**Background**

A workholding brand that sells online needs a small pneumatic hold-down toggle clamp. Its customers are small workshops that build drilling, gluing and assembly fixtures. They want a clamp that closes on a valve signal and keeps holding if the air fails. It travels by parcel and is fitted without help, so bent parts, dirt in the air passages and missing screws all come back as returns.

**Goals**

- Hold 490 N at 30 mm from the arm's hinge, with the air off.
- Close and release, also from that holding force, on filtered air at 0.5 MPa. Withstand 1.0 MPa.
- Swing the arm at least 90° clear of the work.
- Let the user move the contact point at least 14 mm along the arm, and reach work surfaces from 10 mm below to 3 mm above the fixture plate's top face.
- Leave no marks on finished work.
- Allow a position switch to be added later.

**Constraints**

- Fixture: four M4 screws, 16 mm apart lengthwise and 23 mm across, through a 10 mm plate. The plate ends 90 mm behind the clamp's front edge, with 15 mm free below its top face beyond that.
- Air connections: G1/8.
- Size in any position: at most 155 mm behind the front edge, 90 mm above the plate and 55 mm wide. Mass at most 350 g.
- Indoor use with dust and some oil mist. Occasional greasing is acceptable.
- The fixture supplies valves, speed control and guarding.
- Volume: 6,000 a year. This is an inexpensive to mid-priced product, so cost matters in every choice.
- The maker is a general hardware firm with machining, presswork, welding and assembly. Its suppliers cover castings, mouldings, forgings, springs, heat treatment, coatings and standard parts.

The designer's answer:

Positions are (x, z) in mm: x runs back from the front edge, z up from the mounting face.

## What the holding force asks

490 N at 30 mm is 14.7 N·m about the arm's hinge. At the longest reach, 42 mm, the same moment allows 350 N. The air may be off, so the linkage must carry this alone.

## Decisions

**1. A toggle between cylinder and arm.** A piston pressing straight on the work would need 490 / 0.5 = 980 mm², a 35 mm bore, and would let go when the air fails. A toggle near dead centre multiplies a small thrust and then locks. The lever turns at (10, 14.5), the arm at (19.5, 25.5). Lever, link and arm crank are 24, 13 and 9 mm long. The arm swings 104° and lies level when locked.

**2. Stop 3° past centre.** A stop exactly at centre could be pushed open by the work. A deeper lock would be harder to release. The link's folded bridge lands on the arm's top edge, so the stop costs no extra piece. Play and stretch should leave about 1.8° under load, an estimate to be tested.

**3. A rocking cylinder, pivoted at its front cap.** The rod's eye rises 13 mm during the stroke. A fixed cylinder would need another link or a slot. A pivot at the tail would stretch the bracket to about 139 mm; a front pivot at (62, 23.5) lets it end at 69 mm. The price is a tail that dips 13 mm below the mounting face, within the 15 mm available.

**4. 20 mm bore, 25 mm stroke.** At 0.5 MPa the piston gives 0.5 × 314 = 157 N, about 140 N after friction. The return side gives 0.5 × 265 = 132 N, about 120 N after friction. I estimate that the greased toggle needs 100 to 110 N to release 490 N. A 16 mm bore gives only 76 N on the return side and would stay locked. The linkage uses 23.6 mm of the stroke, so its own stop sets the closed position, not the front cap.

**5. Plates of 1.9 mm steel, hardened after forming.** The crank turns 14.7 N·m into 14.7 / 0.009 = 1,630 N in the toggle.

- *Arm:* one strip doubled round the spindle's slot, 8 mm deep. At the link's rivet the section modulus is 35 mm³: 490 × 21 / 35 = 294 MPa, or 350 × 33 / 35 = 330 MPa at the longest reach.
- *Lever cheeks:* 7.5 mm wide, bowed out 1.6 mm to pass the rivet heads. Each carries 817 N: 57 MPa of tension plus 817 × 1.6 / 4.5 = 290 MPa of bending, about 350 MPa.

Soft mild steel would yield. The strip must be annealed SAE 1022; the model still lists S235, which has no minimum carbon for hardening, and must be corrected before release. It is formed soft and then carbonitrided for hard eyes and a core that must reach 28 HRC, to yield at about 700 MPa; samples are checked for it.

**6. 4 mm rivets.** The load steps 2.05 mm sideways from plate to plate: 817 × 2.05 / 6.28 = 267 MPa in a 4 mm shank. A 3 mm shank would see 630 MPa. Each rivet is tight in its outer plates (4.0 mm holes) and turns only in the inner ones (4.1 mm). The tails are rolled over a hollow end, so the shanks don't swell. They stay unhardened for that.

**7. A removable pin at the rod.** Its plain shank is 12.3 mm long over a 12.1 mm stack. The lock nut tightens on the shoulder and leaves the joint free.

**8. Spindle and tip.** An M5 × 40 screw slides in the slot and is clamped by two nuts over saddle washers. Its head carries a moulded neoprene tip that protects the work.

**9. A cylinder closed by rolling.** Tie rods or threaded caps would add pieces or machining. Here the barrel has 0.8 mm skirts, whose rims are rolled into grooves in the caps once both ports are lined up. At 1.0 MPa the skirt sees 1.0 × 11.1 / 0.8 = 14 MPa. The cylinder can't be reopened, so it is replaced whole. The piston carries a magnet for a reed switch. The nose has an M22 × 1.5 thread that this clamp doesn't use.

**10. A folded channel as bracket.** It is 2.66 mm DC01, 37 mm wide. Steel collars, clamped to the cap by M5 screws, turn in its ears, so a tight screw can't pinch them.

## Making it at 6,000 a year

- **Bracket, base halves, arm, lever cheeks, link, saddles:** blanked and folded on dies, which this volume pays for. Holes that set hinge centres are finished after forming.
- **Rivets and rod pin:** cold headed.
- **Caps and piston:** turned from 6061-T6 bar; the caps are then milled for flats and ports. Casting tools would save little on pieces that need machined seats anyway.
- **Rod and barrel:** cut from chromed C45 bar and 304 cylinder tube, so the running surfaces come finished.
- **Spacer and pivot collars:** turned from free-cutting steel.
- **Tip:** neoprene moulded round the spindle's head. **Bumpers:** cut from NBR sheet.
- **Bought:** seals, bronze bush, wear ring, magnet, standard screws and nuts, spindle screw, port plugs, label.

There are no cables. The rear port closes the clamp and the front port opens it; hoses need slack for 13.6° of rocking.

## Assembly and service

1. Fit bush and rod seal to the front cap, and a gasket and bumper to each cap. Pass the rod in from the nose, then add its O-ring, the piston with its rings, and the nut.
2. Slip on the barrel and rear cap, line up the ports, roll both rims and leak-test.
3. Rivet link to arm, then the arm between the base halves with the spacer in place, then the lever cheeks. Grease each rivet as it goes in.
4. Screw this linkage into the bracket. Slide in the cylinder and fit collars and pivot screws.
5. Join rod, link and lever with the rod pin. Fit the spindle.
6. Cycle the clamp and plug the ports for shipping.

Taking out the rod pin and the two pivot screws with their collars frees the cylinder.

## Check against the brief

| Target | Verdict |
|---|---|
| Hold 490 N at 30 mm, air off | To be tested; calculated stress is about 350 MPa in the lever cheeks, 294 MPa in the arm and 270 MPa in the rivets; the feet and mounting screws must still be calculated before release |
| Close, and release 490 N, at 0.5 MPa | To be tested; by estimate the cylinder can lock in about 450 N itself, and release needs 100 to 110 N of 120 N |
| Withstand 1.0 MPa | To be tested; 14 MPa in the barrel's skirt; the rolled rims' grip on the caps, against 387 N of end thrust, has yet to be worked out |
| Arm swing 90° | Met: 104° |
| Contact adjustment 14 mm | Met: over 15 mm, from a reach of about 26 to 42 mm |
| Work from −10 to +3 mm | Met: −12.8 to +4.3 mm |
| No marks | To be tested with the neoprene tip |
| Position switch | Provided for by the magnet; switching to be tested |
| 155 × 90 × 55 mm | Met: 140 behind the front edge, 81 above the plate with the spindle fully out, 48.5 wide |
| 350 g | Met by estimate: 300 g |
| Screw pattern, 10 mm plate | Met: 16 × 23 mm; the M4 × 20 screws reach 5.4 mm below the plate, for 3.2 mm nuts |
| Plate edge and free depth | Met: the barrel passes 2 mm above the plate's edge, and the tail dips 13 of the 15 mm |
| G1/8 | Thread met at both caps, for R1/8 fittings with sealant; the caps are too narrow for a full sealing washer, so the buyer must say whether these fittings will do or the caps must be longer |
| Dust and oil mist | To be tested; the rod has a lip seal but no separate wiper, and its milled tongue is bare steel that relies on grease |
| Parcel delivery | Assembled, plugged and with screws; drop test to be done |
| Cost | Not costed; quotes for 6,000 a year are needed |

Weak spots that stay open:

- The release margin is thin. Run dry, the toggle needs about 130 N and sticks, so greasing is required. Below about 0.45 MPa the clamp may not release its full holding force. If greased samples need over 120 N, the bore must grow or the angle past centre shrink.
- At 1.0 MPa a spindle set too low could lock about 760 N, by estimate, and put 540 MPa into the lever and 410 MPa into the unhardened rivets, whose yield must be confirmed. The user must set it within the rating; the instructions must say to do so at 0.5 MPa, where the cylinder locks only about 450 N.
- The arm has only 1.95 mm of metal beside the link's rivet, about half a rivet diameter. Tear-out shear is 1,630 / (4 × 1.95 × 1.9) = 110 MPa, against about 0.58 × 700 = 400 MPa if the core reaches its hardness.
- Joint wear reduces the angle past centre. The buyer must name the cycles wanted, so that wear and fatigue can be checked against them.
- Below a reach of about 26 mm the tip lands on the clamp's own foot, so the instructions must give this limit.
- On a longer plate the tail needs a window or a riser.
- The linkage can pinch fingers, so the fixture must guard it.

design.py (build123d, millimetres) builds the pieces and their assembly, and ends with product, the parts list, where each made piece names the folder of its shop programs. Its other words: bodies: what moves as one, the first standing still; joins: how the copies of a body hold; joints: a tree, each at 0 in the pose drawn; after: joints that move first; holds_by: the pair that keeps a setting, or hand, or load; loose: taken away before the rest moves; flexible: thin and springy; stops: copies that meet at the end of a range; loops: pins that close a linkage; order: each copy with the way it comes from, and how far; show: about six seconds of the product at work; stands: false if it is held, hung or bolted down; mounted: what a wall, door or bench holds; set: formed after fitting; comes_out: pulls right out; edge: stands at a table's edge; yearly: how many are made in a year; spec: the ratings, loads, sizes and flows of such a product; drives: what moves each axis; tools: tool points with their payload. Part 1 of 2:

FILE: design.py
"""Pneumatic hold-down toggle clamp, drawn open: rod in, arm thrown back."""
from math import acos, atan2, cos, degrees, dist, radians, sin, sqrt, tan

from build123d import *


# Pivots, as (x, z) from the front edge of the mounting face
LEVER_PIVOT = (10, 14.5)
ARM_PIVOT = (19.5, 25.5)
TRUNNION = (62, 23.5)
LEVER_CENTRES = 24
LINK_CENTRES = 13
ARM_CRANK = 9
ARM_OPEN = 75.5  # degrees from +x; the locked arm lies level, toward -x
OVER_CENTRE = 3  # degrees of the lever at the stop; 1.8 are left when the holding force has taken up play and stretch

# Linkage
SHEET = 1.9  # 14 gauge
SIDE_PLAY = 0.15
PIN_D = 4  # the rivets and the rod pin carry 1.6 kN at the holding force
RIVET_SEAT, PIN_HOLE = 4, 4.1  # reamed: each rivet is driven tight into its two outer plates and runs only in the inner ones
RIVET_HEAD_D, RIVET_HEAD_H, RIVET_RIM = 5.5, 1.2, 0.3
RIVET_HOLLOW_D, RIVET_ROLL_D, RIVET_ROLL_H = 2.8, 5.5, 0.9  # hollow tails, rolled over on the far side so that no shank swells
ROD_PIN_THREAD_D, ROD_PIN_PITCH = 3, 0.5
ROD_PIN_AF, ROD_PIN_HEAD_H, ROD_PIN_L = 5.5, 2, 17
ROD_PIN_RELIEF_D, ROD_PIN_RELIEF_W = 2.4, 0.8  # lets the nut run up to the shoulder
ROD_PIN_PLAY = 0.2  # the plain shank is so much longer than the stack: the nut is tightened on its shoulder, to 0.6 N m
INSERT_D, INSERT_SUNK = 4, 0.3  # the nylon ring in the lock nut's crown
TAIL_GAP = 0.04  # between the arm's two tails
ARM_HALF = TAIL_GAP / 2 + SHEET
INNER_Y = 2.1  # inner faces of the base halves and of the link
OUTER_Y = INNER_Y + SHEET
LEVER_Y = OUTER_Y + SIDE_PLAY
STACK_Y = LEVER_Y + SHEET
ROD_PIN_SHANK_L = 2 * STACK_Y + ROD_PIN_PLAY

BRACKET_T, BRACKET_BEND_R = 2.66, 1.4  # 12 gauge
BRACKET_W = 37
FLOOR_L = 38
BRACKET_FRONT_H = 7.5
BRACKET_HEEL = (39.5, 4.8)
EAR_R = 7
EAR_HOLE = 8  # reamed for the pivot collar

MOUNT_X, MOUNT_PITCH, MOUNT_SPAN = 4, 16, 23
MOUNT_HOLE = 4.4  # for M4 screws, with their nuts under the floor
MOUNT_D, MOUNT_THREAD_PITCH, MOUNT_SCREW_L = 4, 0.7, 20
PLATE_EDGE = 90  # the fixture's plate ends within this: beyond it the cylinder's tail dips 13 below the mounting face

BASE_L, BASE_HALF_W, BASE_BEND_R = 24, 15.5, 1.6
FOOT_BEVEL = 0.8  # clears the inside of the bracket's bend
BASE_FRONT_H = 8.5
BASE_WAIST = (11, 20.6)  # the front edge is hollowed here for the link's eye
BASE_EYE_R = 3.7
BASE_LAND_R, BASE_BLEND_R = 4.2, 10  # the front edge swells 0.8 behind the lever's heel, to leave over one thickness of metal beside its rivet
FOOT_CORNER_R = 1.5
SPACER_D = 6

LEVER_W, LEVER_HEEL, LEVER_CORNER_R = 7.5, 3.8, 1
LEVER_BOW, LEVER_BOW_ANGLE, LEVER_BEND_R = 1.6, 30, 2.5
LEVER_FLAT = 3.3  # from each pin to the start of the bow

LINK_EYE_R = 3.2
LINK_WAIST, LINK_WAIST_R = 2.5, 25  # the lower edge is hollowed to pass the base's eye
BRIDGE_H, BRIDGE_END = 7.3, 10
LINK_NOTCH_R = 0.5

ARM_L, ARM_DEPTH, ARM_SLOT = 46.5, 8, 5.3  # the depth leaves one thickness of metal on each side of the link's rivet
ARM_SPLAY_AT, ARM_SPLAY_ANGLE, ARM_BEND_R = 13, 25, 1.9

# Spindle
SPINDLE_D, SPINDLE_PITCH, SPINDLE_L = 5, 0.8, 40
SPINDLE_HEAD_AF, SPINDLE_HEAD_H = 8, 3.5
SPINDLE_NUT_H = 4  # DIN 934
TIP_DROP = 27  # from the arm's centre line to the face of the tip
TIP_FACE_D, TIP_D, TIP_NECK_D = 10.5, 13.5, 6.5
TIP_CONE_L, TIP_L, TIP_EDGE_R = 9.5, 12, 0.5
TIP_PAD = 4  # rubber over the screw's head
SADDLE_T, SADDLE_BEND_R = 1.21, 0.62  # 18 gauge
SADDLE_L, SADDLE_FLAT, SADDLE_HOLE, SADDLE_CORNER_R = 8.2, 8.6, 5.3, 0.8
SADDLE_LIP, SADDLE_LIP_ANGLE = 1.3, 95  # turned in to key on the arm's sides

# Cylinder: x runs from the trunnion toward the tail
BORE, STROKE, ROD_D = 20, 25, 8  # the linkage's stop leaves 1.4 of the stroke unused
ROD_BAR = 7.938  # 5/16 inch rod, bought ground and hard chromed: 0.06 of play in its bush
THRUST = 140  # N at 0.5 MPa; 120 N back, of which the greased toggle needs 100 to 110 to let go of the holding force
HOLDING_FORCE, HOLDING_REACH = 490, 30  # N that the locked arm resists, at that reach (350 N at the longest)
CAP_D, CAP_AF, CAP_EDGE = 31.5, 28.5, 0.4
FRONT_CAP_L, REAR_CAP_L = 12.4, 13.4
COLLAR_D, COLLAR_L = 25.5, 1.4
NOSE_D, NOSE_PITCH, NOSE_L = 22, 1.5, 12  # M22 x 1.5, ISO 6432 mounting nose
NOSE_RELIEF_D, NOSE_RELIEF_L, NOSE_CHAMFER = 19.8, 2.15, 1.2
NOSE_THREAD_DEPTH, NOSE_THREAD_ROOT = 0.9, 0.25
BARREL_D = 23.812  # 15/16 inch cylinder tube
PORT_D, PORT_PITCH, PORT_DRILL, PORT_DRILL_L = 9.728, 0.907, 8.8, 12  # G1/8, ISO 228; for R1/8 fittings with sealant
PORT_THREAD_L, PORT_TAP_LEAD = 7.4, 2.3  # full thread as ISO 7-1 asks, and the tap's lead below it
# The caps slip into the barrel's skirts; with both ports lined up in a fixture, each skirt's end is rolled into its cap's groove
ROLL_GROOVE_D, ROLL_GROOVE_W = 21, 2.15
SKIRT_D, SKIRT_L = 22.2, 7.6  # the bore of each skirt
SPIGOT_D, SPIGOT_L, SPIGOT_CHAMFER = 22.15, 7.5, 0.7
GASKET_ID, GASKET_CORD = 19.5, 1.5
GASKET_AT, GASKET_GROOVE_D, GASKET_GROOVE_W = 3.6, 19.8, 2.15  # from the collar
BORE_MOUTH_D, BORE_MOUTH_L = 20.9, 1.2  # lead-in for the piston's seal
BUMPER_D, BUMPER_HOLE, BUMPER_T, BUMPER_SEAT = 19, 13, 2, 1
BUSH_D, BUSH_PRESS = 10, 0.03  # ISO 2795 sintered bush, pressed in on a mandrel that keeps its bore at 8 H7
GALLERY_D, GALLERY_X = 13, 3.4  # air way round the rod, from the port to the piston
ROD_CLEARANCE_D = 8.6
NOSE_LIP = 1.2
ROD_SEAL_D, ROD_SEAL_W, ROD_SEAL_GROOVE_W = 12, 2.8, 3.15
BUSH_AT, BUSH_L = 5.4, 8  # from the face of the nose
REAR_POCKET_D, REAR_WALL = 10, 2
PIVOT_D, PIVOT_PITCH, PIVOT_SCREW_L = 5, 0.8, 10
PIVOT_THREAD_L, PIVOT_DRILL, PIVOT_DRILL_L = 6.3, 4.2, 7.7  # flat-bottomed, 1.5 clear of the air way
COLLAR_FLANGE_D, COLLAR_FLANGE_T, COLLAR_BORE = 9.2, 0.5, 5.1
COLLAR_PLAY, SLEEVE_PLAY = 0.25, 0.1  # beside each ear, and in its hole
RUNNING_PLAY = 0.05
LEAD_IN = 0.3

PISTON_D, PISTON_L = 19.7, 12.4
PISTON_SEAL_ID, PISTON_SEAL_CORD = 16, 2
SEAL_GROOVE = (1.2, 2.65, 16.6)  # start from the rod side, width, diameter
MAGNET_GROOVE = (4.85, 3.15, 15)
WEAR_GROOVE = (9, 2.15, 17)
MAGNET_D, MAGNET_W, WEAR_RING_W, RING_SPLIT = 19, 3, 2, 1
PISTON_BORE, PISTON_WEB, NUT_POCKET_D = 5.5, 6, 13  # the pocket takes the nut and its socket
STUD_D, STUD_PITCH, STUD_L, STUD_RELIEF_D, STUD_RELIEF_W = 5, 0.8, 12, 3.8, 1.5  # M5 for the piston's nut
PISTON_NUT_AF, PISTON_NUT_H = 8, 4.7  # tightened to 2.5 N m, which puts 150 MPa on the rod's shoulder
PILOT_L, SHOULDER_EDGE = 4.7, 0.15
STUD_SEAL_ID, STUD_SEAL_CORD = 4, 1  # between the two chambers
STUD_GROOVE = (1.6, 1.5, 4)  # start from the shoulder, width, diameter
TONGUE_W, TONGUE_FLAT, TONGUE_RUNOUT_R = 3.8, 6.5, 2.3

PLUG_FLANGE_D, PLUG_FLANGE_T, PLUG_HOLE, PLUG_L = 11.6, 1.2, 6.2, 5  # soft dust plugs that grip the thread's crests, drawn at its major diameter
LABEL_L, LABEL_T, LABEL_ANGLE, LABEL_MARGIN = 45, 0.1, 146, 3


def polar(start, length, angle):
    return start[0] + length * cos(radians(angle)), start[1] + length * sin(radians(angle))


def heading(a, b):
    return degrees(atan2(b[1] - a[1], b[0] - a[0]))


def knee(a, from_a, b, from_b, side):
    """The point at these distances from a and b, left (1) or right (-1) of the line from a to b."""
    span = dist(a, b)
    return polar(a, from_a, heading(a, b) + side * degrees(acos((from_a**2 + span**2 - from_b**2) / (2 * from_a * span))))


def tangent_point(point, centre, radius, side):
    return knee(point, sqrt(dist(point, centre) ** 2 - radius**2), centre, radius, side)


def offset_run(rise, angle, radius):
    """The straight between the two bends of an offset in the linkage sheet, and the length of the whole offset."""
    middle, a = radius + SHEET / 2, radians(angle)
    straight = (rise - 2 * middle * (1 - cos(a))) / sin(a)
    return straight, 2 * middle * sin(a) + straight * cos(a)


# The linkage, open and locked
LINK_PIN = polar(ARM_PIVOT, ARM_CRANK, ARM_OPEN)
ROD_PIN = knee(LEVER_PIVOT, LEVER_CENTRES, LINK_PIN, LINK_CENTRES, -1)
LINK_PIN_CENTRED = knee(ARM_PIVOT, ARM_CRANK, LEVER_PIVOT, LEVER_CENTRES - LINK_CENTRES, -1)  # at dead centre
LEVER_LOCKED = heading(LEVER_PIVOT, LINK_PIN_CENTRED) + OVER_CENTRE
ROD_PIN_LOCKED = polar(LEVER_PIVOT, LEVER_CENTRES, LEVER_LOCKED)
LINK_PIN_LOCKED = knee(ARM_PIVOT, ARM_CRANK, ROD_PIN_LOCKED, LINK_CENTRES, 1)
LEVER_OPEN = heading(LEVER_PIVOT, ROD_PIN)
LINK_OPEN, LINK_LOCKED = heading(LINK_PIN, ROD_PIN), heading(LINK_PIN_LOCKED, ROD_PIN_LOCKED)
ARM_LOCKED = heading(ARM_PIVOT, LINK_PIN_LOCKED) % 360
CYLINDER_OPEN = heading(ROD_PIN, TRUNNION)
TRAVEL = dist(ROD_PIN_LOCKED, TRUNNION) - dist(ROD_PIN, TRUNNION)
LEVER_SWING = LEVER_LOCKED - LEVER_OPEN
ARM_SWING = heading(ARM_PIVOT, LINK_PIN_CENTRED) % 360 - ARM_OPEN
CYLINDER_ROCK = CYLINDER_OPEN - heading(tangent_point(TRUNNION, LEVER_PIVOT, LEVER_CENTRES, -1), TRUNNION)
LINK_LEAN = radians(LINK_LOCKED + 90 - ARM_LOCKED)
BRIDGE_START = ARM_DEPTH / 2 / cos(LINK_LEAN) + BRIDGE_H * tan(LINK_LEAN)  # lands on the arm at lock

MOUNT_Z = MOUNT_SCREW_L - BRACKET_T - SHEET  # the mounting face above the tips of the screws
MOUNT_HOLES = [(MOUNT_X + i * MOUNT_PITCH, side * MOUNT_SPAN / 2) for side in (-1, 1) for i in (0, 1)]
REACH = ARM_L - SHEET - ARM_SLOT / 2

NOSE_X = -FRONT_CAP_L / 2 - NOSE_L
BARREL_X = FRONT_CAP_L / 2 + COLLAR_L
BARREL_L = STROKE + PISTON_L + 2 * (SPIGOT_L + BUMPER_T - BUMPER_SEAT)
REAR_CAP_X = BARREL_X + BARREL_L + COLLAR_L + REAR_CAP_L / 2
PISTON_X = BARREL_X + BARREL_L - SPIGOT_L - (BUMPER_T - BUMPER_SEAT) - PISTON_L
ROD_L = dist(ROD_PIN, TRUNNION) + PISTON_X  # from the eye to the piston's shoulder
PILOT_D = PISTON_BORE - RUNNING_PLAY
PORT_TAP_L = PORT_THREAD_L + PORT_TAP_LEAD
COLLAR_SLEEVE_L = (BRACKET_W - CAP_AF) / 2 + COLLAR_PLAY

# Bent strips: a straight length, then (angle, inside radius) of a bend, and so on
LEVER_RAMP, LEVER_OFFSET_L = offset_run(LEVER_BOW, LEVER_BOW_ANGLE, LEVER_BEND_R)
LEVER_OUT, LEVER_IN = (LEVER_BOW_ANGLE, LEVER_BEND_R), (-LEVER_BOW_ANGLE, LEVER_BEND_R)
LEVER_RUN = [LEVER_HEEL + LEVER_FLAT, LEVER_OUT, LEVER_RAMP, LEVER_IN, LEVER_CENTRES - 2 * (LEVER_FLAT + LEVER_OFFSET_L),
             LEVER_IN, LEVER_RAMP, LEVER_OUT, LEVER_FLAT + LEVER_W / 2]
ARM_RAMP, ARM_OFFSET_L = offset_run((ARM_SLOT - TAIL_GAP) / 2, ARM_SPLAY_ANGLE, ARM_BEND_R)
ARM_LEG = [ARM_DEPTH / 2 + ARM_SPLAY_AT, (-ARM_SPLAY_ANGLE, ARM_BEND_R), ARM_RAMP, (ARM_SPLAY_ANGLE, ARM_BEND_R),
           REACH - ARM_SPLAY_AT - ARM_OFFSET_L]
ARM_RUN = [*ARM_LEG, (180, ARM_SLOT / 2), *ARM_LEG[::-1]]
LINK_LEG = LINK_EYE_R + BRIDGE_H - OUTER_Y
LINK_RUN = [LINK_LEG, (-180, INNER_Y), LINK_LEG]
BRACKET_SIDE = TRUNNION[1] + EAR_R - BRACKET_T - BRACKET_BEND_R
BRACKET_RUN = [BRACKET_SIDE, (90, BRACKET_BEND_R), BRACKET_W - 2 * (BRACKET_T + BRACKET_BEND_R), (90, BRACKET_BEND_R), BRACKET_SIDE]
BASE_TOP = ARM_PIVOT[1] + BASE_EYE_R
BASE_RUN = [BASE_TOP - BRACKET_T - SHEET - BASE_BEND_R, (90, BASE_BEND_R), BASE_HALF_W - OUTER_Y - BASE_BEND_R]
SADDLE_HALF_RUN = [SADDLE_FLAT / 2, (-SADDLE_LIP_ANGLE, SADDLE_BEND_R), SADDLE_LIP]

# The slot closes on the spindle where the arm's legs come together
SPLAY_START = (ARM_SPLAY_AT + (ARM_BEND_R + SHEET) * sin(radians(ARM_SPLAY_ANGLE)), TAIL_GAP / 2 + (ARM_BEND_R + SHEET) * (1 - cos(radians(ARM_SPLAY_ANGLE))))
SHORTEST_REACH = SPLAY_START[0] + (SPINDLE_D / 2 - SPLAY_START[1] * cos(radians(ARM_SPLAY_ANGLE))) / sin(radians(ARM_SPLAY_ANGLE))

ON_BASE = (Align.CENTER, Align.CENTER, Align.MIN)
HANGING = (Align.CENTER, Align.CENTER, Align.MAX)


def strip_section(plane, start, direction, run, thickness):
    """The edge view of a bent strip, whose centre line leaves start in that direction; a positive bend turns left."""
    with BuildSketch() as section:
        with BuildLine():
            ends = []
            for side in (1, -1):
                way, point = direction, polar(start, side * thickness / 2, direction + 90)
                ends.append(point)
                for step in run:
                    if isinstance(step, tuple):
                        angle, radius = step
                        turn = 1 if angle > 0 else -1
                        radius += thickness * (side != turn)
                        centre = polar(point, radius, way + 90 * turn)
                        middle, to = (polar(centre, radius, way - 90 * turn + angle * share) for share in (0.5, 1))
                        ThreePointArc(point, middle, to)
                        way += angle
                    else:
                        to = polar(point, step, way)
                        Line(point, to)
                    point = to
                ends.append(point)
            Line(ends[0], ends[2])
            Line(ends[1], ends[3])
        make_face()
    return plane * section.sketch


def half_section(points, plane=Plane.XY):
    """Half the section of a turned piece, from (place along the axis, diameter)."""
    with BuildSketch() as section:
        Polygon(*[(x, d / 2) for x, d in points], align=None)
    return plane * section.sketch


def bracket_side():
    """The outline of a side wall, in (x, z)."""
    corner, bend_top = (0, BRACKET_FRONT_H), (FLOOR_L, BRACKET_T + BRACKET_BEND_R)
    upper, lower = tangent_point(corner, TRUNNION, EAR_R, 1), tangent_point(BRACKET_HEEL, TRUNNION, EAR_R, -1)
    with BuildSketch() as side:
        with BuildLine():
            Polyline(upper, corner, (0, 0), (FLOOR_L, 0), bend_top, BRACKET_HEEL, lower)
            ThreePointArc(lower, polar(TRUNNION, EAR_R, 0), upper)
        make_face()
        fillet(side.vertices().sort_by_distance(corner)[0], BRACKET_T / 2)
    return side.sketch


def make_bracket():
    with BuildPart() as bracket:
        extrude(Plane.XZ * bracket_side(), BRACKET_W, both=True)
        channel = strip_section(Plane.YZ, (-(BRACKET_W - BRACKET_T) / 2, TRUNNION[1] + EAR_R), -90, BRACKET_RUN, BRACKET_T)
        extrude(channel, 2 * TRUNNION[0], both=True, mode=Mode.INTERSECT)
        with BuildSketch():
            with Locations(*MOUNT_HOLES):
                Circle(MOUNT_HOLE / 2)
        extrude(amount=BRACKET_T, mode=Mode.SUBTRACT)
        with BuildSketch(Plane.XZ):
            with Locations(TRUNNION):
                Circle(EAR_HOLE / 2)
        extrude(amount=BRACKET_W, both=True, mode=Mode.SUBTRACT)
    return bracket.part


def base_side():
    """The outline of a base half's upright, in (x, z) from the bracket's mounting face."""
    corner, heel = (0, BASE_FRONT_H), (BASE_L, BASE_FRONT_H)
    front, back = tangent_point(BASE_WAIST, ARM_PIVOT, BASE_EYE_R, 1), tangent_point(heel, ARM_PIVOT, BASE_EYE_R, -1)
    land_start, land_end = tangent_point(corner, LEVER_PIVOT, BASE_LAND_R, 1), tangent_point(BASE_WAIST, LEVER_PIVOT, BASE_LAND_R, -1)
    with BuildSketch() as side:
        with BuildLine():
            Polyline(land_start, corner, (0, BRACKET_T), (BASE_L, BRACKET_T), heel, back)
            ThreePointArc(back, polar(ARM_PIVOT, BASE_EYE_R, 60), front)
            Polyline(front, BASE_WAIST, land_end)
            RadiusArc(land_start, land_end, BASE_LAND_R)
        make_face()
        fillet(side.vertices().sort_by_distance(BASE_WAIST)[0], BASE_BLEND_R)
        fillet(side.vertices().sort_by_distance(corner)[0], FOOT_CORNER_R)
    return side.sketch


def make_far_base():
    with BuildPart() as base:
        extrude(Plane.XZ * base_side(), 2 * BASE_HALF_W, both=True)
        angle = strip_section(Plane.YZ, (INNER_Y + SHEET / 2, BASE_TOP), -90, BASE_RUN, SHEET)
        extrude(angle, 2 * BASE_L, both=True, mode=Mode.INTERSECT)
        fillet(base.edges().filter_by(Axis.Z).group_by(Axis.Y)[-1], FOOT_CORNER_R)
        with BuildSketch(Plane.YZ):
            Polygon((BASE_HALF_W - FOOT_BEVEL, BRACKET_T), (BASE_HALF_W, BRACKET_T), (BASE_HALF_W, BRACKET_T + FOOT_BEVEL), align=None)
        extrude(amount=BASE_L, mode=Mode.SUBTRACT)
        with BuildSketch(Plane.XY.offset(BRACKET_T)):
            with Locations(*MOUNT_HOLES[2:]):
                Circle(MOUNT_HOLE / 2)
        extrude(amount=SHEET, mode=Mode.SUBTRACT)
        with BuildSketch(Plane.XZ):
            with Locations(LEVER_PIVOT):
                Circle(PIN_HOLE / 2)
            with Locations(ARM_PIVOT):
                Circle(RIVET_SEAT / 2)
        extrude(amount=-OUTER_Y, mode=Mode.SUBTRACT)
    return base.part


def make_near_base():
    far = make_far_base()
    with BuildPart() as base:
        mirror(far, Plane.XZ)
    return base.part


def make_spacer():
    with BuildPart() as spacer:
        Cylinder(SPACER_D / 2, 2 * INNER_Y)
        chamfer(spacer.edges().filter_by(GeomType.CIRCLE), LEAD_IN)
        Hole(PIN_HOLE / 2)
    return spacer.part


def rivet_body(grip):
    """Head, on z = 0, and solid shank of a semi-tubular rivet."""
    with BuildPart() as body:
        with BuildSketch(Plane.XZ):
            with BuildLine():
                Polyline((RIVET_HEAD_D / 2, RIVET_RIM), (RIVET_HEAD_D / 2, 0), (PIN_D / 2, 0), (PIN_D / 2, -grip), (0, -grip), (0, RIVET_HEAD_H))
                TangentArc((0, RIVET_HEAD_H), (RIVET_HEAD_D / 2, RIVET_RIM), tangent=(1, 0))
            make_face()
        revolve(axis=Axis.Z)
    return body.part


def rivet(grip):
    """As set: the hollow tail is rolled over the far plate."""
    body = rivet_body(grip)
    with BuildPart() as pin:
        with Locations((0, 0, -grip)):
            Cylinder(RIVET_ROLL_D / 2, RIVET_ROLL_H, align=HANGING)
        Hole(RIVET_HOLLOW_D / 2)
        fillet(pin.edges().filter_by(GeomType.CIRCLE).group_by(Axis.Z)[0], 0.7 * RIVET_ROLL_H)
        add(body)
    return pin.part


def make_arm_rivet():
    return rivet(2 * OUTER_Y)


def make_lever_rivet():
    return rivet(2 * STACK_Y)


def shank(d, length):
    with BuildPart() as pin:
        Cylinder(d / 2, length, align=HANGING)
        chamfer(pin.edges().filter_by(GeomType.CIRCLE).sort_by(Axis.Z)[0], 0.12 * d)
    return pin.part


def make_rod_pin():
    """A shoulder bolt whose head bears on z = 0: lever, link and rod all turn on its plain shank."""
    thread = shank(ROD_PIN_THREAD_D, ROD_PIN_L)
    with BuildPart() as pin:
        with BuildSketch():
            RegularPolygon(ROD_PIN_AF / 2, 6, major_radius=False)
        extrude(amount=ROD_PIN_HEAD_H)
        Cylinder(PIN_D / 2, ROD_PIN_SHANK_L, align=HANGING)
        chamfer(pin.edges().filter_by(GeomType.CIRCLE).sort_by(Axis.Z)[0], SHOULDER_EDGE)
        add(thread)
        with BuildSketch(Plane.XY.offset(-ROD_PIN_SHANK_L)):
            Circle(PIN_D / 2)
            Circle(ROD_PIN_RELIEF_D / 2, mode=Mode.SUBTRACT)
        extrude(amount=-ROD_PIN_RELIEF_W, mode=Mode.SUBTRACT)
    return pin.part


def make_lever():
    """One cheek of the drive lever, bowed out to pass over the heads of the arm's rivets."""
    with BuildPart() as lever:
        extrude(strip_section(Plane.XY, (-LEVER_HEEL, SHEET / 2), 0, LEVER_RUN, SHEET), LEVER_W / 2, both=True)
        with BuildSketch(Plane.XZ) as outline:
            with Locations((-LEVER_HEEL, 0)):
                Rectangle(LEVER_HEEL + LEVER_CENTRES, LEVER_W, align=(Align.MIN, Align.CENTER))
            fillet(outline.vertices().group_by(Axis.X)[0], LEVER_CORNER_R)
            Circle(RIVET_SEAT / 2, mode=Mode.SUBTRACT)
            with Locations((LEVER_CENTRES, 0)):
                Circle(LEVER_W / 2)
                Circle(PIN_HOLE / 2, mode=Mode.SUBTRACT)
        extrude(amount=LEVER_W, both=True, mode=Mode.INTERSECT)
    return lever.part


def link_side():
    """The outline of a cheek of the link, from the arm's rivet along x, with the bridge above."""
    with BuildSketch() as side:
        with Locations((LINK_CENTRES / 2, 0)):
            SlotCenterToCenter(LINK_CENTRES, 2 * LINK_EYE_R)
        with Locations((LINK_CENTRES / 2, -LINK_WAIST - LINK_WAIST_R)):
            Circle(LINK_WAIST_R, mode=Mode.SUBTRACT)
        with Locations((BRIDGE_START, 0)):
            Rectangle(BRIDGE_END - BRIDGE_START, BRIDGE_H, align=(Align.MIN, Align.MIN))
        fillet([side.vertices().sort_by_distance((x, LINK_EYE_R))[0] for x in (BRIDGE_START, BRIDGE_END)], LINK_NOTCH_R)
    return side.sketch


def make_link():
    """A folded U whose bridge is the stop past centre."""
    with BuildPart() as link:
        extrude(Plane.XZ * link_side(), 2 * OUTER_Y, both=True)
        fold = strip_section(Plane.YZ, (-INNER_Y - SHEET / 2, -LINK_EYE_R), 90, LINK_RUN, SHEET)
        extrude(fold, 2 * LINK_CENTRES, both=True, mode=Mode.INTERSECT)
        with BuildSketch(Plane.XZ):
            Circle(RIVET_SEAT / 2)
            with Locations((LINK_CENTRES, 0)):
                Circle(PIN_HOLE / 2)
        extrude(amount=OUTER_Y, both=True, mode=Mode.SUBTRACT)
    return link.part


def make_arm():
    """One strip doubled round the spindle's slot, its tails closed for the two rivets."""
    with BuildPart() as arm:
        extrude(strip_section(Plane.XY, (-ARM_DEPTH / 2, -(TAIL_GAP + SHEET) / 2), 0, ARM_RUN, SHEET), ARM_DEPTH / 2, both=True)
        with BuildSketch(Plane.XZ):
            Circle(ARM_DEPTH / 2)
            Rectangle(2 * ARM_L, ARM_DEPTH, align=(Align.MIN, Align.CENTER))
            with Locations((0, 0), (ARM_CRANK, 0)):
                Circle(PIN_HOLE / 2, mode=Mode.SUBTRACT)
        extrude(amount=ARM_DEPTH, both=True, mode=Mode.INTERSECT)
    return arm.part


def make_saddle():
    """A washer that bears on z = 0, with a lip down each side of the arm."""
    with BuildPart() as saddle:
        extrude(strip_section(Plane.YZ, (0, SADDLE_T / 2), 0, SADDLE_HALF_RUN, SADDLE_T), SADDLE_L / 2, both=True)
        fillet(saddle.faces().sort_by(Axis.Z)[0].edges().sort_by(SortBy.LENGTH)[:2], SADDLE_CORNER_R)
        mirror(about=Plane.XZ)
        Hole(SADDLE_HOLE / 2)
    return saddle.part


def tip_body():
    face = SPINDLE_HEAD_H + TIP_PAD
    with BuildPart() as body:
        with BuildSketch(Plane.XZ) as section:
            Polygon((0, face - TIP_L), (TIP_NECK_D / 2, face - TIP_L), (TIP_D / 2, face - TIP_CONE_L), (TIP_FACE_D / 2, face), (0, face), align=None)
            fillet(section.vertices().group_by(Axis.Y)[-1].sort_by(Axis.X)[-1], TIP_EDGE_R)
        revolve(axis=Axis.Z)
    return body.part


def make_tip():
    """Moulded round the spindle's head, which bears on z = 0."""
    body, spindle = tip_body(), make_spindle()
    with BuildPart() as tip:
        add(body)
        add(spindle, mode=Mode.SUBTRACT)
    return tip.part


def spigot(face, way):
    """From the floor of the bumper's seat out to the collar, for a cap whose collar ends at face and whose spigot points that way."""
    gasket_end, flank = GASKET_AT + GASKET_GROOVE_W, (SPIGOT_D - ROLL_GROOVE_D) / 2
    steps = [(SPIGOT_L - BUMPER_SEAT, 0), (SPIGOT_L - BUMPER_SEAT, BUMPER_D), (SPIGOT_L, BUMPER_D), (SPIGOT_L, SPIGOT_D - 2 * SPIGOT_CHAMFER),
             (SPIGOT_L - SPIGOT_CHAMFER, SPIGOT_D), (gasket_end, SPIGOT_D), (gasket_end, GASKET_GROOVE_D), (GASKET_AT, GASKET_GROOVE_D), (GASKET_AT, SPIGOT_D),
             (ROLL_GROOVE_W + flank, SPIGOT_D), (ROLL_GROOVE_W, ROLL_GROOVE_D), (0, ROLL_GROOVE_D),
             (0, COLLAR_D), (-COLLAR_L, COLLAR_D), (-COLLAR_L, CAP_D - 2 * CAP_EDGE), (-COLLAR_L - CAP_EDGE, CAP_D)]
    return [(face + way * x, d) for x, d in steps]


def port_section():
    """A G1/8 port in the top flat: lead-in, thread, and the drilled way down."""
    top = CAP_AF / 2
    steps = [(0, 0), (0, PORT_D + 2 * LEAD_IN), (LEAD_IN, PORT_D), (PORT_TAP_L, PORT_D), (PORT_TAP_L, PORT_DRILL), (PORT_DRILL_L, PORT_DRILL), (PORT_DRILL_L, 0)]
    return half_section([(top - depth, d) for depth, d in steps], Plane.ZX)


def nose_groove():
    """One turn of the groove of the nose thread, starting a pitch in front of the nose."""
    start, top = NOSE_X - NOSE_PITCH, NOSE_D / 2 + 0.1
    root = NOSE_D / 2 - NOSE_THREAD_DEPTH
    mouth = NOSE_THREAD_ROOT / 2 + (top - root) * tan(radians(30))
    with BuildPart() as groove:
        with BuildLine():
            Helix(NOSE_PITCH, NOSE_PITCH, root, center=(start, 0, 0), direction=(1, 0, 0))
        with BuildSketch(Plane.XZ):
            Polygon((start - NOSE_THREAD_ROOT / 2, root), (start + NOSE_THREAD_ROOT / 2, root), (start + mouth, top), (start - mouth, top), align=None)
        sweep(is_frenet=True)
    return groove.part


def make_front_cap():
    half = FRONT_CAP_L / 2
    thread_end = -half - NOSE_RELIEF_L
    seal_x = NOSE_X + NOSE_LIP
    groove = nose_groove()
    with BuildPart() as cap:
        revolve(half_section([*spigot(BARREL_X, 1), (CAP_EDGE - half, CAP_D), (-half, CAP_D - 2 * CAP_EDGE), (-half, NOSE_RELIEF_D),
                              (thread_end, NOSE_RELIEF_D), (thread_end, NOSE_D), (NOSE_X + NOSE_CHAMFER, NOSE_D),
                              (NOSE_X, NOSE_D - 2 * NOSE_CHAMFER), (NOSE_X, 0)]), Axis.X)
        for turn in range(round((thread_end - NOSE_X) / NOSE_PITCH) + 1):
            with Locations((turn * NOSE_PITCH, 0, 0)):
                add(groove, mode=Mode.SUBTRACT)
        # Rod way: lip, groove of the rod seal, the seat of the bush, then the air gallery
        floor = BARREL_X + SPIGOT_L - BUMPER_SEAT
        revolve(half_section([(NOSE_X, 0), (NOSE_X, ROD_CLEARANCE_D + 2 * LEAD_IN), (NOSE_X + LEAD_IN, ROD_CLEARANCE_D), (seal_x, ROD_CLEARANCE_D),
                              (seal_x, ROD_SEAL_D), (seal_x + ROD_SEAL_GROOVE_W, ROD_SEAL_D), (seal_x + ROD_SEAL_GROOVE_W, ROD_CLEARANCE_D),
                              (NOSE_X + BUSH_AT, ROD_CLEARANCE_D), (NOSE_X + BUSH_AT, BUSH_D), (GALLERY_X - LEAD_IN, BUSH_D),
                              (GALLERY_X, BUSH_D + 2 * LEAD_IN), (GALLERY_X, GALLERY_D), (floor, GALLERY_D), (floor, 0)]), Axis.X, mode=Mode.SUBTRACT)
        Box(4 * CAP_D, CAP_AF, CAP_AF, mode=Mode.INTERSECT)
        revolve(port_section(), Axis.Z, mode=Mode.SUBTRACT)
        with Locations(Plane.XZ.offset(CAP_AF / 2), Plane.ZX.offset(CAP_AF / 2)):
            Cylinder(PIVOT_D / 2, PIVOT_THREAD_L, align=HANGING, mode=Mode.SUBTRACT)
            Cylinder(PIVOT_DRILL / 2, PIVOT_DRILL_L, align=HANGING, mode=Mode.SUBTRACT)
    return cap.part


def make_rear_cap():
    half = REAR_CAP_L / 2
    with BuildPart() as cap:
        revolve(half_section([*spigot(-half - COLLAR_L, -1), (half - CAP_EDGE, CAP_D), (half, CAP_D - 2 * CAP_EDGE), (half, 0)]), Axis.X)
        # Air pocket from the port to the back of the piston
        with BuildSketch(Plane.YZ.offset(half - REAR_WALL)):
            Circle(REAR_POCKET_D / 2)
        extrude(amount=-CAP_D, mode=Mode.SUBTRACT)
        Box(4 * CAP_D, CAP_AF, CAP_AF, mode=Mode.INTERSECT)
        revolve(port_section(), Axis.Z, mode=Mode.SUBTRACT)
    return cap.part


def barrel_tube(rim):
    """Each end: that rim, from the outside in, then the skirt that takes the cap and its gasket, and a lead-in to the bore."""
    end = [*rim, (SKIRT_L, SKIRT_D), (SKIRT_L, BORE_MOUTH_D), (SKIRT_L + BORE_MOUTH_L, BORE)]
    with BuildPart() as barrel:
        revolve(half_section([*end, *[(BARREL_L - x, d) for x, d in end[::-1]]]), Axis.X)
    return barrel.part


def make_barrel():
    """As set: both rims are rolled down into the caps' grooves, behind a flank of 45 degrees."""
    sunk = (SKIRT_D - ROLL_GROOVE_D) / 2
    band_d, band_w = BARREL_D - 2 * sunk, ROLL_GROOVE_W - (BARREL_D - SKIRT_D) / 2 * tan(radians(45 / 2))
    return barrel_tube([(band_w + sunk, BARREL_D), (band_w, band_d), (0, band_d), (0, ROLL_GROOVE_D), (ROLL_GROOVE_W, ROLL_GROOVE_D), (ROLL_GROOVE_W + sunk, SKIRT_D)])


def make_piston():
    """Slips on the rod's pilot; the nut in its back clamps it against the rod's shoulder."""
    with BuildPart() as piston:
        revolve(half_section([(LEAD_IN, PISTON_BORE), (0, PISTON_BORE + 2 * LEAD_IN), (0, PISTON_D - 2 * LEAD_IN), (LEAD_IN, PISTON_D), (PISTON_L - LEAD_IN, PISTON_D),
                              (PISTON_L, PISTON_D - 2 * LEAD_IN), (PISTON_L, NUT_POCKET_D), (PISTON_WEB, NUT_POCKET_D), (PISTON_WEB, PISTON_BORE)]), Axis.X)
        for start, width, d in (SEAL_GROOVE, MAGNET_GROOVE, WEAR_GROOVE):
            revolve(half_section([(start, d), (start, BORE), (start + width, BORE), (start + width, d)]), Axis.X, mode=Mode.SUBTRACT)
    return piston.part


def make_rod():
    """From the eye along x: a tongue between the link's cheeks, the running length, the piston's pilot and the stud for its nut."""
    pilot_end, end = ROD_L + PILOT_L, ROD_L + STUD_L
    with BuildPart() as rod:
        revolve(half_section([(-ROD_D / 2, 0), (-ROD_D / 2, ROD_BAR), (ROD_L - SHOULDER_EDGE, ROD_BAR), (ROD_L, ROD_BAR - 2 * SHOULDER_EDGE), (ROD_L, PILOT_D),
                              (pilot_end, PILOT_D), (pilot_end, STUD_D), (end - 2 * LEAD_IN, STUD_D), (end, STUD_D - 4 * LEAD_IN), (end, 0)]), Axis.X)
        for start, width, d in (STUD_GROOVE, (PILOT_L, STUD_RELIEF_W, STUD_RELIEF_D)):
            x = ROD_L + start
            revolve(half_section([(x, d), (x, ROD_D), (x + width, ROD_D), (x + width, d)]), Axis.X, mode=Mode.SUBTRACT)
        with BuildSketch():
            with Locations(*[(0, side * (TONGUE_W + ROD_D) / 2) for side in (-1, 1)]):
                RectangleRounded(2 * (TONGUE_FLAT + TONGUE_RUNOUT_R), ROD_D, TONGUE_RUNOUT_R)
        extrude(amount=ROD_D, both=True, mode=Mode.SUBTRACT)
        with BuildSketch(Plane.XZ):
            Rectangle(ROD_D, 2 * ROD_D, align=(Align.MAX, Align.CENTER))
            Circle(ROD_D / 2, mode=Mode.SUBTRACT)
            Circle(PIN_HOLE / 2)
        extrude(amount=ROD_D, both=True, mode=Mode.SUBTRACT)
    return rod.part


def make_pivot_collar():
    """Clamped on the front cap by its screw; the sleeve turns in the bracket's ear, the flange keeps it sideways."""
    with BuildPart() as collar:
        Cylinder((EAR_HOLE - SLEEVE_PLAY) / 2, COLLAR_SLEEVE_L, align=ON_BASE)
        chamfer(collar.edges().filter_by(GeomType.CIRCLE).sort_by(Axis.Z)[0], LEAD_IN)
        with Locations((0, 0, COLLAR_SLEEVE_L)):
            Cylinder(COLLAR_FLANGE_D / 2, COLLAR_FLANGE_T, align=ON_BASE)
        Hole(COLLAR_BORE / 2)
    return collar.part


def make_bumper():
    with BuildPart() as bumper:
        Cylinder(BUMPER_D / 2, BUMPER_T, align=ON_BASE)
        Hole(BUMPER_HOLE / 2)
    return bumper.part


# Bought parts


def hexagon(across_flats, height):
    """A hexagon standing on z = 0, its corners turned off at both faces."""
    corner = across_flats / sqrt(3)
    edge = corner - across_flats / 2
    with BuildPart() as prism:
        Cylinder(corner + 0.01, height, align=ON_BASE)
        chamfer(prism.edges().filter_by(GeomType.CIRCLE), edge * 0.9)
        with BuildSketch():
            RegularPolygon(corner, 6)
        extrude(amount=height, mode=Mode.INTERSECT)
    return prism.part


def make_spindle():
    head, thread = hexagon(SPINDLE_HEAD_AF, SPINDLE_HEAD_H), shank(SPINDLE_D, SPINDLE_L)
    with BuildPart() as screw:
        add([head, thread])
    return screw.part


def make_nut(d, across_flats, height, crown=0.0):
    body = hexagon(across_flats, height)
    with BuildPart() as nut:
        add(body)
        if crown:
            with Locations((0, 0, height)):
                Cylinder(0.475 * across_flats, crown, align=ON_BASE)
            fillet(nut.edges().sort_by(Axis.Z)[-1], crown / 3)
            with Locations((0, 0, height + crown)):
                Cylinder(INSERT_D / 2, INSERT_SUNK, align=HANGING, mode=Mode.SUBTRACT)
        Hole(d / 2)
    return nut.part


def make_pan_screw(d, length, head_d, head_h):
    thread = shank(d, length)
    with BuildPart() as screw:
        Cylinder(head_d / 2, head_h, align=ON_BASE)
        fillet(screw.edges().filter_by(GeomType.CIRCLE).sort_by(Axis.Z)[-1], 0.55 * head_h)
        with BuildSketch(Plane.XY.offset(head_h)):
            Rectangle(d, d / 4)
            Rectangle(d / 4, d)
        extrude(amount=-0.6 * head_h, mode=Mode.SUBTRACT)
        add(thread)
    return screw.part


def make_pivot_screw(head_d=8.5, head_h=5, key=4, knurls=36):
    thread = shank(PIVOT_D, PIVOT_SCREW_L)
    with BuildPart() as screw:
        Cylinder(head_d / 2, head_h, align=ON_BASE)
        chamfer(screw.edges().filter_by(GeomType.CIRCLE).sort_by(Axis.Z)[-1], 0.4)
        with BuildSketch():
            with PolarLocations(head_d / 2, knurls):
                RegularPolygon(0.15, 4)
        extrude(amount=0.8 * head_h, mode=Mode.SUBTRACT)
        with BuildSketch(Plane.XY.offset(head_h)):
            RegularPolygon(key / 2, 6, major_radius=False)
        extrude(amount=-head_h / 2, mode=Mode.SUBTRACT)
        add(thread)
    return screw.part


def make_o_ring(inside, cord):
    with BuildPart() as ring:
        Torus((inside + cord) / 2, cord / 2)
    return ring.part


def make_ring(outside, inside, width, split=0.0, edge=0.0):
    with BuildPart() as ring:
        Cylinder(outside / 2, width, align=ON_BASE)
        Hole(inside / 2)
        if edge:
            chamfer(ring.edges().filter_by(GeomType.CIRCLE), edge)
        if split:
            with Locations((outside / 2, 0, 0)):
                Box(outside, split, 3 * width, mode=Mode.SUBTRACT)
    return ring.part


def make_rod_seal(flare=0.5, lip=0.6, heel=1.4):
    """A U-cup with its heel on x = 0 and its lips, drawn free, toward the pressure."""
    with BuildPart() as seal:
        revolve(half_section([(0, ROD_D), (0, ROD_SEAL_D), (ROD_SEAL_W, ROD_SEAL_D + flare), (ROD_SEAL_W, ROD_SEAL_D + flare - 2 * lip),
                              (heel, (ROD_D + ROD_SEAL_D) / 2), (ROD_SEAL_W, ROD_D - flare + 2 * lip), (ROD_SEAL_W, ROD_D - flare)]), Axis.X)
    return seal.part


def make_port_plug():
    with BuildPart() as plug:
        Cylinder(PLUG_FLANGE_D / 2, PLUG_FLANGE_T, align=ON_BASE)
        fillet(plug.edges().filter_by(GeomType.CIRCLE).sort_by(Axis.Z)[-1], PLUG_FLANGE_T / 2)
        Cylinder(PORT_D / 2, PLUG_L, align=HANGING)
        with Locations((0, 0, PLUG_FLANGE_T)):
            Cylinder(PLUG_HOLE / 2, PLUG_L, align=HANGING, mode=Mode.SUBTRACT)
    return plug.part


def make_label():
    with BuildPart() as label:
        section = half_section([(0, BARREL_D), (0, BARREL_D + 2 * LABEL_T), (LABEL_L, BARREL_D + 2 * LABEL_T), (LABEL_L, BARREL_D)], Plane.XY.rotated((90 - LABEL_ANGLE / 2, 0, 0)))
        revolve(section, Axis.X, LABEL_ANGLE)
    return label.part


def place(pivot, angle=0.0):
    """A piece's x axis laid from that pivot at that angle, in the middle plane."""
    return Location((pivot[0], 0, pivot[1] + MOUNT_Z), (0, -angle, 0))


def spot(location, x=0.0, y=0.0, z=0.0):
    return [round(v, 4) for v in (location * Pos(x, y, z)).position]


def way(location, x=0.0, y=0.0, z=0.0):
    return [round(v, 6) for v in (location * Pos(x, y, z)).position - location.position]

FRAME = place((0, 0))
LEVER = place(LEVER_PIVOT, LEVER_OPEN)
LINK = place(LINK_PIN, LINK_OPEN)
ARM = place(ARM_PIVOT, ARM_OPEN)
CYLINDER = place(TRUNNION, CYLINDER_OPEN)
ROD = place(ROD_PIN, CYLINDER_OPEN)
SLOT = ARM * Pos(REACH, 0, 0)  # its z points to the work
SPINDLE_AT = SLOT * Pos(0, 0, TIP_DROP - TIP_PAD - SPINDLE_HEAD_H)
PISTON = CYLINDER * Pos(PISTON_X, 0, 0)
PORTS = [CYLINDER * Pos(x, 0, CAP_AF / 2) for x in (0, REAR_CAP_X)]
TO_NEAR, TO_FAR, TO_TAIL, OVER = Rot(90, 0, 0), Rot(-90, 0, 0), Rot(0, 90, 0), Rot(180, 0, 0)

if __name__ == "__main__":
    lever, saddle, collar, bumper, plug = make_lever(), make_saddle(), make_pivot_collar(), make_bumper(), make_port_plug()
    short_rivet, pivot_screw, gasket = make_arm_rivet(), make_pivot_screw(), make_o_ring(GASKET_ID, GASKET_CORD)
    mount_screw, mount_nut = make_pan_screw(MOUNT_D, MOUNT_SCREW_L, 7, 2.6), make_nut(MOUNT_D, 7, 3.2)
    spindle_nut = make_nut(SPINDLE_D, SPINDLE_HEAD_AF, SPINDLE_NUT_H)
    gasket_x = [BARREL_X + GASKET_AT + GASKET_GROOVE_W / 2, BARREL_X + BARREL_L - GASKET_AT - GASKET_GROOVE_W / 2]
    bumper_x = [BARREL_X + SPIGOT_L - BUMPER_SEAT, PISTON_X + PISTON_L]
    assembly = Compound(children=[
        FRAME * make_bracket(),  # Bracket-1
        FRAME * make_near_base(),  # Near base-1
        FRAME * make_far_base(),  # Far base-1
        *[FRAME * Pos(x, y, BRACKET_T + SHEET) * mount_screw for x, y in MOUNT_HOLES],  # Mounting screw
        *[FRAME * Pos(x, y, 0) * OVER * mount_nut for x, y in MOUNT_HOLES],  # Mounting nut
        LEVER * TO_NEAR * make_spacer(),  # Spacer-1
        *[LEVER * side * Pos(0, LEVER_Y, 0) * lever for side in (OVER, Pos())],  # Lever cheek
        LEVER * TO_NEAR * Pos(0, 0, STACK_Y) * make_lever_rivet(),  # Lever rivet-1
        ROD * TO_FAR * Pos(0, 0, STACK_Y) * make_rod_pin(),  # Rod pin-1
        ROD * TO_NEAR * Pos(0, 0, STACK_Y + ROD_PIN_PLAY) * make_nut(ROD_PIN_THREAD_D, 5.5, 2.4, 1.6),  # Rod nut-1
        LINK * make_link(),  # Link-1
        ARM * make_arm(),  # Arm-1
        *[pin * TO_NEAR * Pos(0, 0, OUTER_Y) * short_rivet for pin in (ARM, LINK)],  # Arm rivet
        *[SLOT * side * Pos(0, 0, ARM_DEPTH / 2) * saddle for side in (Pos(), OVER)],  # Saddle washer
        *[SLOT * side * Pos(0, 0, ARM_DEPTH / 2 + SADDLE_T) * spindle_nut for side in (Pos(), OVER)],  # Spindle nut
        SPINDLE_AT * make_spindle(),  # Spindle-1
        SPINDLE_AT * make_tip(),  # Tip-1
        CYLINDER * make_front_cap(),  # Front cap-1
        CYLINDER * Pos(BARREL_X, 0, 0) * make_barrel(),  # Barrel-1
        CYLINDER * Pos(REAR_CAP_X, 0, 0) * make_rear_cap(),  # Rear cap-1
        CYLINDER * Pos(NOSE_X + NOSE_LIP, 0, 0) * make_rod_seal(),  # Rod seal-1
        CYLINDER * Pos(NOSE_X + BUSH_AT, 0, 0) * TO_TAIL * make_ring(BUSH_D + BUSH_PRESS, ROD_D, BUSH_L, edge=LEAD_IN),  # Rod bush-1
        *[CYLINDER * Pos(x, 0, 0) * TO_TAIL * gasket for x in gasket_x],  # Barrel gasket
        *[CYLINDER * Pos(x, 0, 0) * TO_TAIL * bumper for x in bumper_x],  # Bumper
        *[CYLINDER * side * Pos(0, 0, CAP_AF / 2) * collar for side in (TO_NEAR, TO_FAR)],  # Pivot collar
        *[CYLINDER * side * Pos(0, 0, CAP_AF / 2 + COLLAR_SLEEVE_L + COLLAR_FLANGE_T) * pivot_screw for side in (TO_NEAR, TO_FAR)],  # Pivot screw
        *[port * plug for port in PORTS],  # Port plug
        CYLINDER * Pos(BARREL_X + BARREL_L - LABEL_MARGIN - LABEL_L, 0, 0) * make_label(),  # Label-1
        ROD * make_rod(),  # Rod-1
        PISTON * make_piston(),  # Piston-1
        PISTON * Pos(STUD_GROOVE[0] + STUD_GROOVE[1] / 2, 0, 0) * TO_TAIL * make_o_ring(STUD_SEAL_ID, STUD_SEAL_CORD),  # Stud seal-1
        PISTON * Pos(PISTON_WEB, 0, 0) * TO_TAIL * make_nut(STUD_D, PISTON_NUT_AF, PISTON_NUT_H),  # Piston nut-1
        PISTON * Pos(SEAL_GROOVE[0] + SEAL_GROOVE[1] / 2, 0, 0) * TO_TAIL * make_o_ring(PISTON_SEAL_ID, PISTON_SEAL_CORD),  # Piston seal-1
        PISTON * Pos(MAGNET_GROOVE[0], 0, 0) * TO_TAIL * make_ring(MAGNET_D, MAGNET_GROOVE[2], MAGNET_W, RING_SPLIT),  # Magnet-1
        PISTON * Pos(WEAR_GROOVE[0], 0, 0) * TO_TAIL * make_ring(BORE - RUNNING_PLAY, WEAR_GROOVE[2], WEAR_RING_W, RING_SPLIT),  # Wear ring-1
    ])


def made(folder, material, finish):
    return {"folder": folder, "material": material, "finish": finish}


def thread(male, d, pitch, start, end):
    return {"male": male, "d": d, "pitch": pitch, "from": list(start), "to": list(end)}


def turns(length):
    return round(360 * length / SPINDLE_PITCH)


def copies(name, count):
    return [f"{name}-{i + 1}" for i in range(count)]


def put(names, direction, travel):
    return {"put": [names] if isinstance(names, str) else names, "from": direction, "travel": travel}


# The plates are formed soft, then carbonitrided: a hard case in the eyes, on a core of 28 HRC or more that yields at 700 MPa.
PLATE_STEEL = "mild steel S235"
RIVET_STEEL = "bolt steel 23MnB4"  # cold drawn and left unhardened for rolling: the shank bends with 270 MPa
ACROSS = [0, -1, 0]  # a positive turn about it closes the clamp
NEAR, FAR, UP, DOWN = [0, -1, 0], [0, 1, 0], [0, 0, 1], [0, 0, -1]
NOSEWARD, TAILWARD, PORTWARD = way(CYLINDER, x=-1), way(CYLINDER, x=1), way(CYLINDER, z=1)
TO_WORK, FROM_WORK = way(SLOT, z=1), way(SLOT, z=-1)
SPINDLE_RUN = TIP_DROP - TIP_L - ARM_DEPTH / 2 - SADDLE_T - SPINDLE_NUT_H  # until the tip meets its nut
NUT_RUN = SPINDLE_L + SPINDLE_HEAD_H + TIP_PAD - TIP_DROP - ARM_DEPTH / 2 - SADDLE_T  # until the lock nut is off

# Supply: filtered air, 0.2 to 1.0 MPa, from the fixture's 5/2 valve and dump valve; the rear port closes the clamp,
# the front port opens it. There is nothing electric; the piston's magnet is for a reed switch that the user may add.
# The open linkage can pinch a finger: the guard or two-hand start belongs to the fixture.
product = {
    "name": "Pneumatic toggle clamp",
    "yearly": 6000,
    "pieces": {
        "Bracket": made("bracket", "steel DC01", "black paint"),
        "Near base": made("near_base", PLATE_STEEL, "zinc steel"),
        "Far base": made("far_base", PLATE_STEEL, "zinc steel"),
        "Spacer": made("spacer", "free-cutting steel 11SMnPb30", "zinc steel"),
        "Lever cheek": made("lever", PLATE_STEEL, "zinc steel"),
        "Link": made("link", PLATE_STEEL, "zinc steel"),
        "Arm": made("arm", PLATE_STEEL, "zinc steel"),
        "Lever rivet": {**made("lever_rivet", RIVET_STEEL, "zinc steel"), "set": True},
        "Arm rivet": {**made("arm_rivet", RIVET_STEEL, "zinc steel"), "set": True},
        "Rod pin": {**made("rod_pin", "bolt steel 23MnB4", "zinc steel"), "threads": [
            thread(True, ROD_PIN_THREAD_D, ROD_PIN_PITCH, (0, 0, -ROD_PIN_L), (0, 0, -ROD_PIN_SHANK_L - ROD_PIN_RELIEF_W))]},
        "Saddle washer": made("saddle", "steel DC01", "zinc steel"),
        "Tip": made("tip", "rubber CR", "black rubber"),
        "Front cap": made("front_cap", "aluminium 6061-T6", "aluminium"),
        "Rear cap": made("rear_cap", "aluminium 6061-T6", "aluminium"),
        "Barrel": {**made("barrel", "stainless steel 304", "stainless steel"), "set": True},
        "Rod": {**made("rod", "steel C45", "chrome"), "threads": [
            thread(True, STUD_D, STUD_PITCH, (ROD_L + STUD_L, 0, 0), (ROD_L + PILOT_L + STUD_RELIEF_W, 0, 0))]},
        "Piston": made("piston", "aluminium 6061-T6", "aluminium"),
        "Pivot collar": made("pivot_collar", "free-cutting steel 11SMnPb30", "zinc steel"),
        "Bumper": made("bumper", "rubber NBR", "black rubber"),
        "Mounting screw": {"bought": f"JIS B1111 cross-recessed pan head screw M4x{MOUNT_SCREW_L}", "material": "cold-heading steel C10C", "finish": "zinc steel", "grams": 2.5,
                           "threads": [thread(True, MOUNT_D, MOUNT_THREAD_PITCH, (0, 0, 0), (0, 0, -MOUNT_SCREW_L))]},
        "Mounting nut": {"bought": "ISO4032 M4", "finish": "zinc steel"},  # as delivered; the user refits them under the fixture's plate
        "Rod nut": {"bought": "ISO10511 M3", "finish": "zinc steel"},
        "Spindle": {"bought": f"ISO4017 M5x{SPINDLE_L}", "finish": "zinc steel"},
        "Spindle nut": {"bought": "DIN 934 hexagon nut M5", "material": "cold-heading steel C10C", "finish": "zinc steel", "grams": 1.2,
                        "threads": [thread(False, SPINDLE_D, SPINDLE_PITCH, (0, 0, 0), (0, 0, SPINDLE_NUT_H))]},
        "Piston nut": {"bought": f"ISO4032 M{STUD_D}", "finish": "zinc steel"},
        "Pivot screw": {"bought": f"ISO4762 M5x{PIVOT_SCREW_L}", "finish": "blackened steel"},
        "Barrel gasket": {"bought": f"ORING {GASKET_ID}x{GASKET_CORD}", "material": "rubber NBR"},
        "Piston seal": {"bought": f"ORING {PISTON_SEAL_ID}x{PISTON_SEAL_CORD}", "material": "rubber NBR"},
        "Stud seal": {"bought": f"ORING {STUD_SEAL_ID}x{STUD_SEAL_CORD}", "material": "rubber NBR"},
        "Rod seal": {"bought": "pneumatic U-cup rod seal 8 x 12 x 2.8, NBR", "material": "rubber NBR", "finish": "black rubber", "grams": 0.2},
        "Rod bush": {"bought": "oil-filled sintered bronze bush 8 x 10 x 8", "material": "sintered bronze", "finish": "bronze", "grams": 1.5},
        "Wear ring": {"bought": "split acetal wear ring 20 x 17 x 2", "material": "acetal (POM)", "finish": "white plastic", "grams": 0.3, "flexible": True},
        "Magnet": {"bought": "split rubber-bonded ferrite ring magnet 19 x 15 x 3", "material": "rubber NBR", "finish": "#3a3230 plastic", "grams": 1.2},
        "Port plug": {"bought": "push-in dust plug for G1/8", "material": "LDPE", "finish": "#2a78e0 plastic", "grams": 0.3},
        "Label": {"bought": f"self-adhesive film label {LABEL_L} x 30", "material": "PET", "finish": "#dfe3f0 plastic", "grams": 0.2},
    },
    "bodies": {
        "frame": ["Bracket-1", "Near base-1", "Far base-1", "Spacer-1", "Arm rivet-1", *copies("Mounting screw", 4), *copies("Mounting nut", 4)],
        "cylinder": ["Front cap-1", "Barrel-1", "Rear cap-1", "Rod seal-1", "Rod bush-1", "Label-1", *copies("Barrel gasket", 2), *copies("Bumper", 2),
                     *copies("Pivot collar", 2), *copies("Pivot screw", 2)],
        "piston": ["Rod-1", "Piston-1", "Stud seal-1", "Piston nut-1", "Piston seal-1", "Magnet-1", "Wear ring-1"],
        "lever": [*copies("Lever cheek", 2), "Lever rivet-1", "Rod pin-1", "Rod nut-1"],
        "link": ["Link-1", "Arm rivet-2"],
        "arm": ["Arm-1"],
        "saddle": copies("Saddle washer", 2),
        "set nut": ["Spindle nut-1"],
        "spindle": ["Spindle-1", "Tip-1"],
        "lock nut": ["Spindle nut-2"],
        "front plug": ["Port plug-1"],
        "rear plug": ["Port plug-2"],
    },
    "joins": [["Tip-1", "Spindle-1", "overmould"], ["Rod bush-1", "Front cap-1", "press"], ["Label-1", "Barrel-1", "glue"],
              ["Bumper-1", "Front cap-1", "glue"], ["Bumper-2", "Rear cap-1", "glue"],
              # Each rivet is fast in its outer plates, and rolled to a set length that leaves the inner ones free
              ["Lever rivet-1", "Lever cheek-1", "stake"], ["Lever rivet-1", "Lever cheek-2", "stake"],
              ["Arm rivet-1", "Near base-1", "stake"], ["Arm rivet-1", "Far base-1", "stake"], ["Arm rivet-2", "Link-1", "stake"],
              ["Barrel-1", "Front cap-1", "crimp"], ["Barrel-1", "Rear cap-1", "crimp"],
              # Thread locker
              ["Piston nut-1", "Rod-1", "glue"], ["Pivot screw-1", "Front cap-1", "glue"], ["Pivot screw-2", "Front cap-1", "glue"]],
    "joints": [
        {"name": "trunnion", "type": "hinge", "on": "frame", "moves": "cylinder", "at": spot(CYLINDER), "axis": ACROSS, "range": [-round(CYLINDER_ROCK, 2), 0]},
        {"name": "stroke", "type": "slide", "on": "cylinder", "moves": "piston", "at": spot(PISTON), "axis": NOSEWARD, "range": [0, round(TRAVEL, 2)]},
        {"name": "lever", "type": "hinge", "on": "frame", "moves": "lever", "at": spot(LEVER), "axis": ACROSS, "range": [0, round(LEVER_SWING, 2)]},
        {"name": "toggle", "type": "hinge", "on": "lever", "moves": "link", "at": spot(ROD), "axis": ACROSS, "range": [0, round(LINK_LOCKED - LINK_OPEN - LEVER_SWING, 2)]},
        {"name": "arm", "type": "hinge", "on": "frame", "moves": "arm", "at": spot(ARM), "axis": ACROSS, "range": [0, round(ARM_SWING, 2)]},
        {"name": "lock nut", "type": "screw", "on": "spindle", "moves": "lock nut", "at": spot(SLOT), "axis": FROM_WORK, "pitch": SPINDLE_PITCH,
         "range": [0, turns(NUT_RUN)], "comes_out": True},
        {"name": "set nut", "type": "hinge", "on": "saddle", "moves": "set nut", "at": spot(SLOT), "axis": TO_WORK, "after": {"lock nut": 360},
         "holds_by": ["Spindle nut-1", "Saddle washer-1"]},
        {"name": "height", "type": "screw", "on": "set nut", "moves": "spindle", "at": spot(SLOT), "axis": TO_WORK, "pitch": SPINDLE_PITCH,
         "range": [-turns(SPINDLE_RUN), turns(NUT_RUN - SPINDLE_NUT_H)], "after": {"lock nut": turns(NUT_RUN - SPINDLE_NUT_H)},
         "holds_by": ["Spindle nut-2", "Saddle washer-2"]},
        # The whole slot; under a reach of 26 the tip comes down on the clamp's own foot
        {"name": "reach", "type": "slide", "on": "arm", "moves": "saddle", "at": spot(SLOT), "axis": way(ARM, x=1), "range": [round(SHORTEST_REACH - REACH, 2), 0],
         "after": {"lock nut": 360}, "holds_by": ["Saddle washer-1", "Arm-1"]},
        {"name": "front plug", "type": "slide", "on": "cylinder", "moves": "front plug", "at": spot(PORTS[0]), "axis": PORTWARD, "range": [0, 2 * PLUG_L], "loose": True},
        {"name": "rear plug", "type": "slide", "on": "cylinder", "moves": "rear plug", "at": spot(PORTS[1]), "axis": PORTWARD, "range": [0, 2 * PLUG_L], "loose": True},
    ],
    "loops": [{"between": ["piston", "lever"], "at": spot(ROD), "axis": ACROSS}, {"between": ["link", "arm"], "at": spot(LINK), "axis": ACROSS}],
    "stops": [{"joint": "stroke", "at": 0, "between": ["Piston-1", "Bumper-2"]},
              {"joint": "stroke", "at": round(TRAVEL, 2), "between": ["Link-1", "Arm-1"]},
              {"joint": "reach", "at": 0, "between": ["Spindle-1", "Arm-1"]},
              {"joint": "reach", "at": round(SHORTEST_REACH - REACH, 2), "between": ["Spindle-1", "Arm-1"]}],
    "drives": [{"joint": "stroke", "by": ["Barrel-1", "Piston-1"], "rated": THRUST, "peak": 2 * THRUST, "speed": 300}],
    "tools": [{"on": "Tip-1", "at": spot(SLOT, z=TIP_DROP), "payload_kg": 0}],  # it lifts nothing: its 490 N holding capacity stands under loads
